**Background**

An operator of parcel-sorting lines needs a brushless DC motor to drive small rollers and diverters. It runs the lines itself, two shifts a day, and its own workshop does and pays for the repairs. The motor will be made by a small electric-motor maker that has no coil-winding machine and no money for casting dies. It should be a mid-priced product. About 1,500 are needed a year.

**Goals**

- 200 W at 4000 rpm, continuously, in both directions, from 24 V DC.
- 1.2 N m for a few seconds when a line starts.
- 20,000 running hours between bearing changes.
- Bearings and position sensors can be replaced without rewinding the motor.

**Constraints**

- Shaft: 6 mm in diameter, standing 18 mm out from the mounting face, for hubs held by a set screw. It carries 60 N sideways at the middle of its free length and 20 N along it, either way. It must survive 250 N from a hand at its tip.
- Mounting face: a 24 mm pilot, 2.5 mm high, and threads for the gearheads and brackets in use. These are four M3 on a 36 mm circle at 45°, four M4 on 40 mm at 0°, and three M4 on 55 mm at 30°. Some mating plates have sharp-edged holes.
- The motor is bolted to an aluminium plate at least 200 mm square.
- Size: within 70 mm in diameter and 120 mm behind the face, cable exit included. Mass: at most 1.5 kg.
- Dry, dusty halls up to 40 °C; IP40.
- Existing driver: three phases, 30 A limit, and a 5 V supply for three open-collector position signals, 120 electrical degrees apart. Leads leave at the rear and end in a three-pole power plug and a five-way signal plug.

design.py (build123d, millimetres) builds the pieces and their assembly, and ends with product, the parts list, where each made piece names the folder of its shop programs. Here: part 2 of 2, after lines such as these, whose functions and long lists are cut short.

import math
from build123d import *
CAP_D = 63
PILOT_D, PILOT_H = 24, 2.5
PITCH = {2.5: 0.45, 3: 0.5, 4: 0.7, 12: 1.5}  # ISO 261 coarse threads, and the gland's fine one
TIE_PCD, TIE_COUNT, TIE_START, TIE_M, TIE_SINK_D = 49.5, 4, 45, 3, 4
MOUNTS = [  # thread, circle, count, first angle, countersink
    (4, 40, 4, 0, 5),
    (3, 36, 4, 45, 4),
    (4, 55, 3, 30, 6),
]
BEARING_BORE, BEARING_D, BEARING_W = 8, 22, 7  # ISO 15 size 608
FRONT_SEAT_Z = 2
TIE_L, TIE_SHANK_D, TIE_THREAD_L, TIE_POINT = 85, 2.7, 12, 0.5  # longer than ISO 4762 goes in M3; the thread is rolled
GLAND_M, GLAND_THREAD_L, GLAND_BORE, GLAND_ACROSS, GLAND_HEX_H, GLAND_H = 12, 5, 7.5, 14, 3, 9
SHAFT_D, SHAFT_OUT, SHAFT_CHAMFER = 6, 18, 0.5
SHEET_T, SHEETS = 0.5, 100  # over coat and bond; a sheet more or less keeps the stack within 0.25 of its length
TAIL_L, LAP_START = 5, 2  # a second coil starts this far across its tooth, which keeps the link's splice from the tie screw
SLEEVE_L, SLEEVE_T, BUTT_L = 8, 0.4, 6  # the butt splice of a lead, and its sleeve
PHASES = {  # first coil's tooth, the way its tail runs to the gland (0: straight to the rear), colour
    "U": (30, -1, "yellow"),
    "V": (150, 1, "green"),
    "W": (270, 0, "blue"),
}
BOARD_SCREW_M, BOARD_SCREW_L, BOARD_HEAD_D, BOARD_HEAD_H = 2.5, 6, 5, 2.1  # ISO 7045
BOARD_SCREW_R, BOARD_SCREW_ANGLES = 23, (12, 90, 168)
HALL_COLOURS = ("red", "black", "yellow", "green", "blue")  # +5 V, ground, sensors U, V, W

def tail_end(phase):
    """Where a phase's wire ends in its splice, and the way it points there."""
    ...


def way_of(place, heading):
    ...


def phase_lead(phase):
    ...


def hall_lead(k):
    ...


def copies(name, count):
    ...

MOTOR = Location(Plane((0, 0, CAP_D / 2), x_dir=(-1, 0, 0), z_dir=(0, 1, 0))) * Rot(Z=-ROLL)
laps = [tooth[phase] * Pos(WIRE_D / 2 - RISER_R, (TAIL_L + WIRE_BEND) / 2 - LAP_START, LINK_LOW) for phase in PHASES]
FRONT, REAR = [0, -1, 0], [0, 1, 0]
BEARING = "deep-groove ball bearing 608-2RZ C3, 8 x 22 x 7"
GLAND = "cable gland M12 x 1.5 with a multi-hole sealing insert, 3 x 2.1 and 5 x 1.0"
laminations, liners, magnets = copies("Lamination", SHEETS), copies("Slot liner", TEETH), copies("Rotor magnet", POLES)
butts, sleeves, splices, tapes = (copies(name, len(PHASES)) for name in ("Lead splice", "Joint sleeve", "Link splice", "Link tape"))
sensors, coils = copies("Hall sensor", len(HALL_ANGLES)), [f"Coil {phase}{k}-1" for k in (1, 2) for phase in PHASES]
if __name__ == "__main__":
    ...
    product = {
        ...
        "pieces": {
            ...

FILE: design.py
            # Non-oriented electrical steel to EN 10106, with an insulating coat
            "Lamination": {"folder": "lamination", "material": "electrical steel M400-50A", "finish": "steel"},
            "Slot liner": {"folder": "slot_liner", "material": "PET", "finish": "white plastic"},
            "End insulator": {"folder": "end_insulator", "material": "PA6-GF30", "finish": "white plastic"},
            **{f"Coil {phase}{k}": {"folder": f"coil_{phase.lower()}{k}", "material": "copper", "finish": "copper", "flexible": True} for phase in PHASES for k in (1, 2)},
            "Insulating disc": {"folder": "insulating_disc", "material": "PET", "finish": "white plastic"},
            "Hall board": {"folder": "hall_board", "material": "FR4", "finish": "green plastic"},
            "Sensor holder": {"folder": "sensor_holder", "material": "PBT-GF30", "finish": "black plastic"},
            "Tie screw": {"folder": "tie_screw", "material": "bolt steel 23MnB4", "finish": "zinc steel",
                          "threads": [{"male": True, "d": TIE_M, "pitch": PITCH[TIE_M], "from": [0, 0, -TIE_L], "to": [0, 0, TIE_THREAD_L - TIE_L]}]},
            "Shoulder washer": {"bought": "insulating shoulder washer for M3, 6 x 0.5, neck 3.7 x 1.2", "material": "glass epoxy", "finish": "#c9b56a plastic", "grams": 0.03},
            "Board screw": {"bought": f"ISO7045 M{BOARD_SCREW_M}x{BOARD_SCREW_L}"},
            "Bearing inner ring": {"bought": BEARING, "material": "bearing steel 100Cr6", "finish": "steel", "grams": 5},
            "Bearing outer ring": {"bought": BEARING, "material": "bearing steel 100Cr6", "finish": "steel", "grams": 6.5},
            "Bearing seal": {"bought": BEARING, "material": "rubber NBR", "finish": "black rubber", "grams": 0.2},
            "Wave washer": {"bought": "wave washer for a 608 bearing, 21.5 x 16.5 x 0.25, 1.6 high, 31 N at 1.0", "material": "spring steel", "finish": "blackened steel", "flexible": True, "grams": 0.3},
            "Rotor magnet": {"bought": "neodymium arc magnet N35SH, R12 on R11.2, 15 x 2.5 x 50, magnetised parallel", "material": "neodymium", "finish": "nickel", "grams": 14.5},
            "Sensor magnet": {"bought": "bonded neodymium ring magnet, four poles, 26 x 14 x 4, double-D bore, the rim's south poles in line with the flats", "material": "neodymium", "finish": "dark grey plastic", "grams": 9},
            "Rotor wrap": {"bought": "glass-epoxy banding tape, 0.3 thick", "material": "glass epoxy", "finish": "#c9b56a plastic", "grams": 2.5},
            "Hall sensor": {"bought": "latching Hall sensor SS41F, 5 V 5 mA, TO-92S", "material": "epoxy", "finish": "black plastic", "grams": 0.1},
            "Lead block": {"bought": "epoxy casting compound, 150 C", "material": "epoxy", "finish": "black plastic", "grams": 0.1},
            "Signal plug": {"bought": "JST XH plug XHP-5, 3 A", "material": "PA6", "finish": "white plastic", "grams": 0.6},
            "Power plug": {"bought": "Amass MR30 three-pole plug, 15 A, 30 A peak", "material": "PA6", "finish": "yellow plastic", "grams": 1.6},
            "Gland body": {"bought": GLAND, "material": "brass C360", "finish": "nickel", "grams": 8,
                           "threads": [{"male": True, "d": GLAND_M, "pitch": PITCH[GLAND_M], "from": [0, 0, 0], "to": [0, 0, -GLAND_THREAD_L]}]},
            "Gland nut": {"bought": GLAND, "material": "brass C360", "finish": "nickel", "grams": 4.5},
            "Grommet": {"bought": GLAND, "material": "rubber NBR", "finish": "black rubber", "grams": 0.5},
            "Lead splice": {"bought": "crimp butt splice, enamelled wire to 16 AWG, 30 A", "material": "brass C260", "finish": "tin", "grams": 0.1},
            "Link splice": {"bought": "crimp splice for two enamelled wires, 30 A", "material": "brass C260", "finish": "tin", "grams": 0.05},
            "Link tape": {"bought": "self-adhesive polyimide tape, 3 wide, 180 C", "material": "polyimide tape", "finish": "#b8701a plastic", "grams": 0.01},
            "Star splice": {"bought": "crimp splice for three enamelled wires, 30 A", "material": "brass C260", "finish": "tin", "grams": 0.1},
            "Joint sleeve": {"bought": "heat-shrink sleeve 3.2, 150 C", "material": "polyolefin rubber", "finish": "black rubber", "grams": 0.02},
            "Star sleeve": {"bought": "heat-shrink end cap 4.8, 150 C", "material": "polyolefin rubber", "finish": "black rubber", "grams": 0.02},
        },
        "bodies": {
            "frame": ["Front cap-1"],
            "rotor": ["Shaft-1", "Rotor core-1", *magnets, "Rotor wrap-1", "Balance ring-1", "Sensor bush-1", "Sensor magnet-1", *copies("Bearing inner ring", 2)],
        },
        "joins": [
            *[[a, b, "glue"] for a, b in zip(laminations, laminations[1:])],
            *[[sheet, "Body tube-1", "glue"] for sheet in laminations],
            # The impregnating varnish bonds liners, insulators and coils to the whole stack; one partner of each is named
            *[[name, laminations[SHEETS // 2], "glue"] for name in liners],
            ["End insulator-1", laminations[0], "glue"], ["End insulator-2", laminations[-1], "glue"],
            *[[coil, "End insulator-1", "glue"] for coil in coils],
            *[[name, f"Coil {phase}{k}-1", "crimp"] for name, phase in zip(splices, PHASES) for k in (1, 2)],
            *[["Star splice-1", f"Coil {phase}2-1", "crimp"] for phase in PHASES],
            *[[name, coil, "crimp"] for name, coil in zip(butts, coils)],
            *[[tape, name, "glue"] for tape, name in zip(tapes, splices)],
            # The sleeves are shrunk on by heat
            *[[name, butt, "press"] for name, butt in zip(sleeves, butts)], ["Star sleeve-1", "Star splice-1", "press"],
            ["Insulating disc-1", "Front cap-1", "glue"], ["Bearing outer ring-1", "Front cap-1", "glue"],
            *[[name, "Shaft-1", "press"] for name in ("Rotor core-1", *copies("Bearing inner ring", 2))],
            *[[name, "Shaft-1", "glue"] for name in ("Balance ring-1", "Sensor bush-1")],
            *[[name, other, "glue"] for name in magnets for other in ("Rotor core-1", "Rotor wrap-1")],
            ["Sensor magnet-1", "Sensor bush-1", "glue"],
            ["Sensor holder-1", "Hall board-1", "glue"], ["Lead block-1", "Hall board-1", "glue"],
            *[[name, other, how] for name in sensors for other, how in (("Sensor holder-1", "glue"), ("Hall board-1", "solder"))],
        ],
        "joints": [{"name": "shaft", "type": "hinge", "on": "frame", "moves": "rotor", "at": [0, FRONT_SEAT_Z + BEARING_W / 2, CAP_D / 2], "axis": FRONT}],
        # 0.55 mWb a tooth and 26 turns a phase give 0.046 N m/A: 5000 rpm unloaded on 24 V, 0.48 N m at 11 A, 1.35 at 30 A.
        "drives": [{"joint": "shaft", "by": ["Coil U1-1", "Rotor magnet-1"], "rated": 0.48, "peak": 1.35, "speed": 24000, "brake": False}],
        # Rails, both from the separate driver:
        #   24 V, 11 A rated and 30 A peak: power plug, three 16 AWG leads (U yellow, V green, W blue), a sleeved splice on
        #     coil U1, V1 or W1, the link to coil U2, V2 or W2, the star point, and back by another phase.
        #   5 V, 20 mA: signal plug, red and black 26 AWG leads, soldered to the Hall board, the three sensors.
        # The sensors' open collectors reach the driver's inputs and pull-ups by the yellow, green and blue 26 AWG leads.
        # The fuse, the current limit and the stall trip are the driver's. There is no brake or fan.
        # The machine's stop button cuts the driver's 24 V, and the shaft coasts.
        "cables": [*[phase_lead(phase) for phase in PHASES], *[hall_lead(k) for k in range(len(HALL_COLOURS))]],
        "order": [
            {"group": "stator", "steps": [
                {"put": laminations[:1]},  # stacked on pins through the tie holes, then pressed and baked
                *[{"put": [sheet], "from": REAR, "travel": 5} for sheet in laminations[1:]],
                {"put": liners, "from": REAR, "travel": 55},
                {"put": ["End insulator-1"], "from": FRONT, "travel": 10},
                {"put": ["End insulator-2"], "from": REAR, "travel": 10},
                # All six coils are wound first; the ends are then lifted, spliced and dressed down
                *[{"put": [f"Coil {phase}1-1"], "in_place": "wound"} for phase in PHASES],
                *[{"put": [name], "from": way_of(lap, (0, -1, 0)), "travel": TAIL_L} for name, lap in zip(splices, laps)],
                *[{"put": [f"Coil {phase}2-1"], "in_place": "wound"} for phase in PHASES],
                {"put": tapes, "in_place": "wound"},
                *[{"put": [name], "from": way_of(MOTOR, tail_end(phase)[1]), "travel": (SLEEVE_L + BUTT_L) / 2}
                  for phase, *names in zip(PHASES, butts, sleeves) for name in names],
                {"put": ["Star splice-1"], "from": REAR, "travel": 8},
                {"put": ["Star sleeve-1"], "from": REAR, "travel": 8},
                {"put": ["Body tube-1"], "from": FRONT, "travel": 70}]},  # bonded on a gauge that sets the stack's depth
            {"group": "rotor", "steps": [
                {"put": ["Shaft-1"]},
                {"put": ["Rotor core-1"], "from": REAR, "travel": 75},  # pressed to a gauge
                {"put": ["Balance ring-1"], "from": FRONT, "travel": 40},
                {"put": magnets, "from": REAR, "travel": 75},
                {"put": ["Sensor bush-1"], "from": REAR, "travel": 25},
                {"put": ["Rotor wrap-1"], "in_place": "wound"},
                {"put": ["Sensor magnet-1"], "from": REAR, "travel": 16},
                # The rotor is now balanced to G6.3 by drilling the ring and the bush's flange, each rotor as it needs
                {"put": ["Bearing inner ring-1", "Bearing outer ring-1", "Bearing seal-1", "Bearing seal-2"], "from": FRONT, "travel": 30},
                {"put": ["Bearing inner ring-2", "Bearing outer ring-2", "Bearing seal-3", "Bearing seal-4"], "from": REAR, "travel": 12}]},
            {"group": "hall unit", "steps": [
                {"put": ["Hall board-1"]},
                {"put": ["Sensor holder-1"], "from": FRONT, "travel": 10},
                {"put": sensors, "from": FRONT, "travel": 15},
                {"put": ["Lead block-1"], "from": FRONT, "travel": 10}]},  # cast in a silicone frame, over the leads' soldered ends
            {"group": "front end", "steps": [{"put": ["Front cap-1"]}, {"put": ["Insulating disc-1"], "from": REAR, "travel": 12}]},
            {"put": ["Rear cap-1"]},
            {"put": ["@hall unit"], "from": FRONT, "travel": 20},
            {"put": copies("Board screw", len(BOARD_SCREW_ANGLES)), "from": FRONT, "travel": 22},  # with thread locker
            {"put": ["Wave washer-1"], "from": FRONT, "travel": 22},
            {"put": ["@stator"], "from": FRONT, "travel": 20},  # its leads slide out through the open gland hole as it comes up
            {"put": ["@rotor"], "from": FRONT, "travel": 85},
            {"put": ["@front end"], "from": FRONT, "travel": 40},
            {"put": copies("Shoulder washer", TIE_COUNT), "from": REAR, "travel": 8},
            {"put": copies("Tie screw", TIE_COUNT), "from": REAR, "travel": 92},  # 0.7 N m, with thread locker
            {"put": ["Gland body-1", "Grommet-1", "Gland nut-1"], "from": REAR, "travel": 10},  # slid down the leads, screwed in, and its nut tightened
            {"put": ["Power plug-1", "Signal plug-1"], "from": [0, 0, 1], "travel": 20},  # soldered and crimped onto the leads
        ],
        "show": [
            {"move": {"shaft": 360}, "seconds": 1.5},
            {"move": {"shaft": 2160}, "seconds": 3, "steady": True},
            {"move": {"shaft": 1440}, "seconds": 1.5},
        ],
        "stands": False,
        "mounted": ["Front cap-1"],
        "spec": {
            "grams": 1300,
            "volts": 24, "watts": 235, "ip": 40,
            "mates": [["Front cap-1", f"PCD {circle}"] for _, circle, *_ in MOUNTS],
            "loads": [{"on": "Shaft-1", "newtons": 60, "way": [0, 0, -1], "at": [0, -(SHAFT_OUT + PILOT_H) / 2, CAP_D / 2]},
                      {"on": "Shaft-1", "newtons": 20, "way": REAR, "at": [0, -SHAFT_OUT, CAP_D / 2]}],
        },
    }
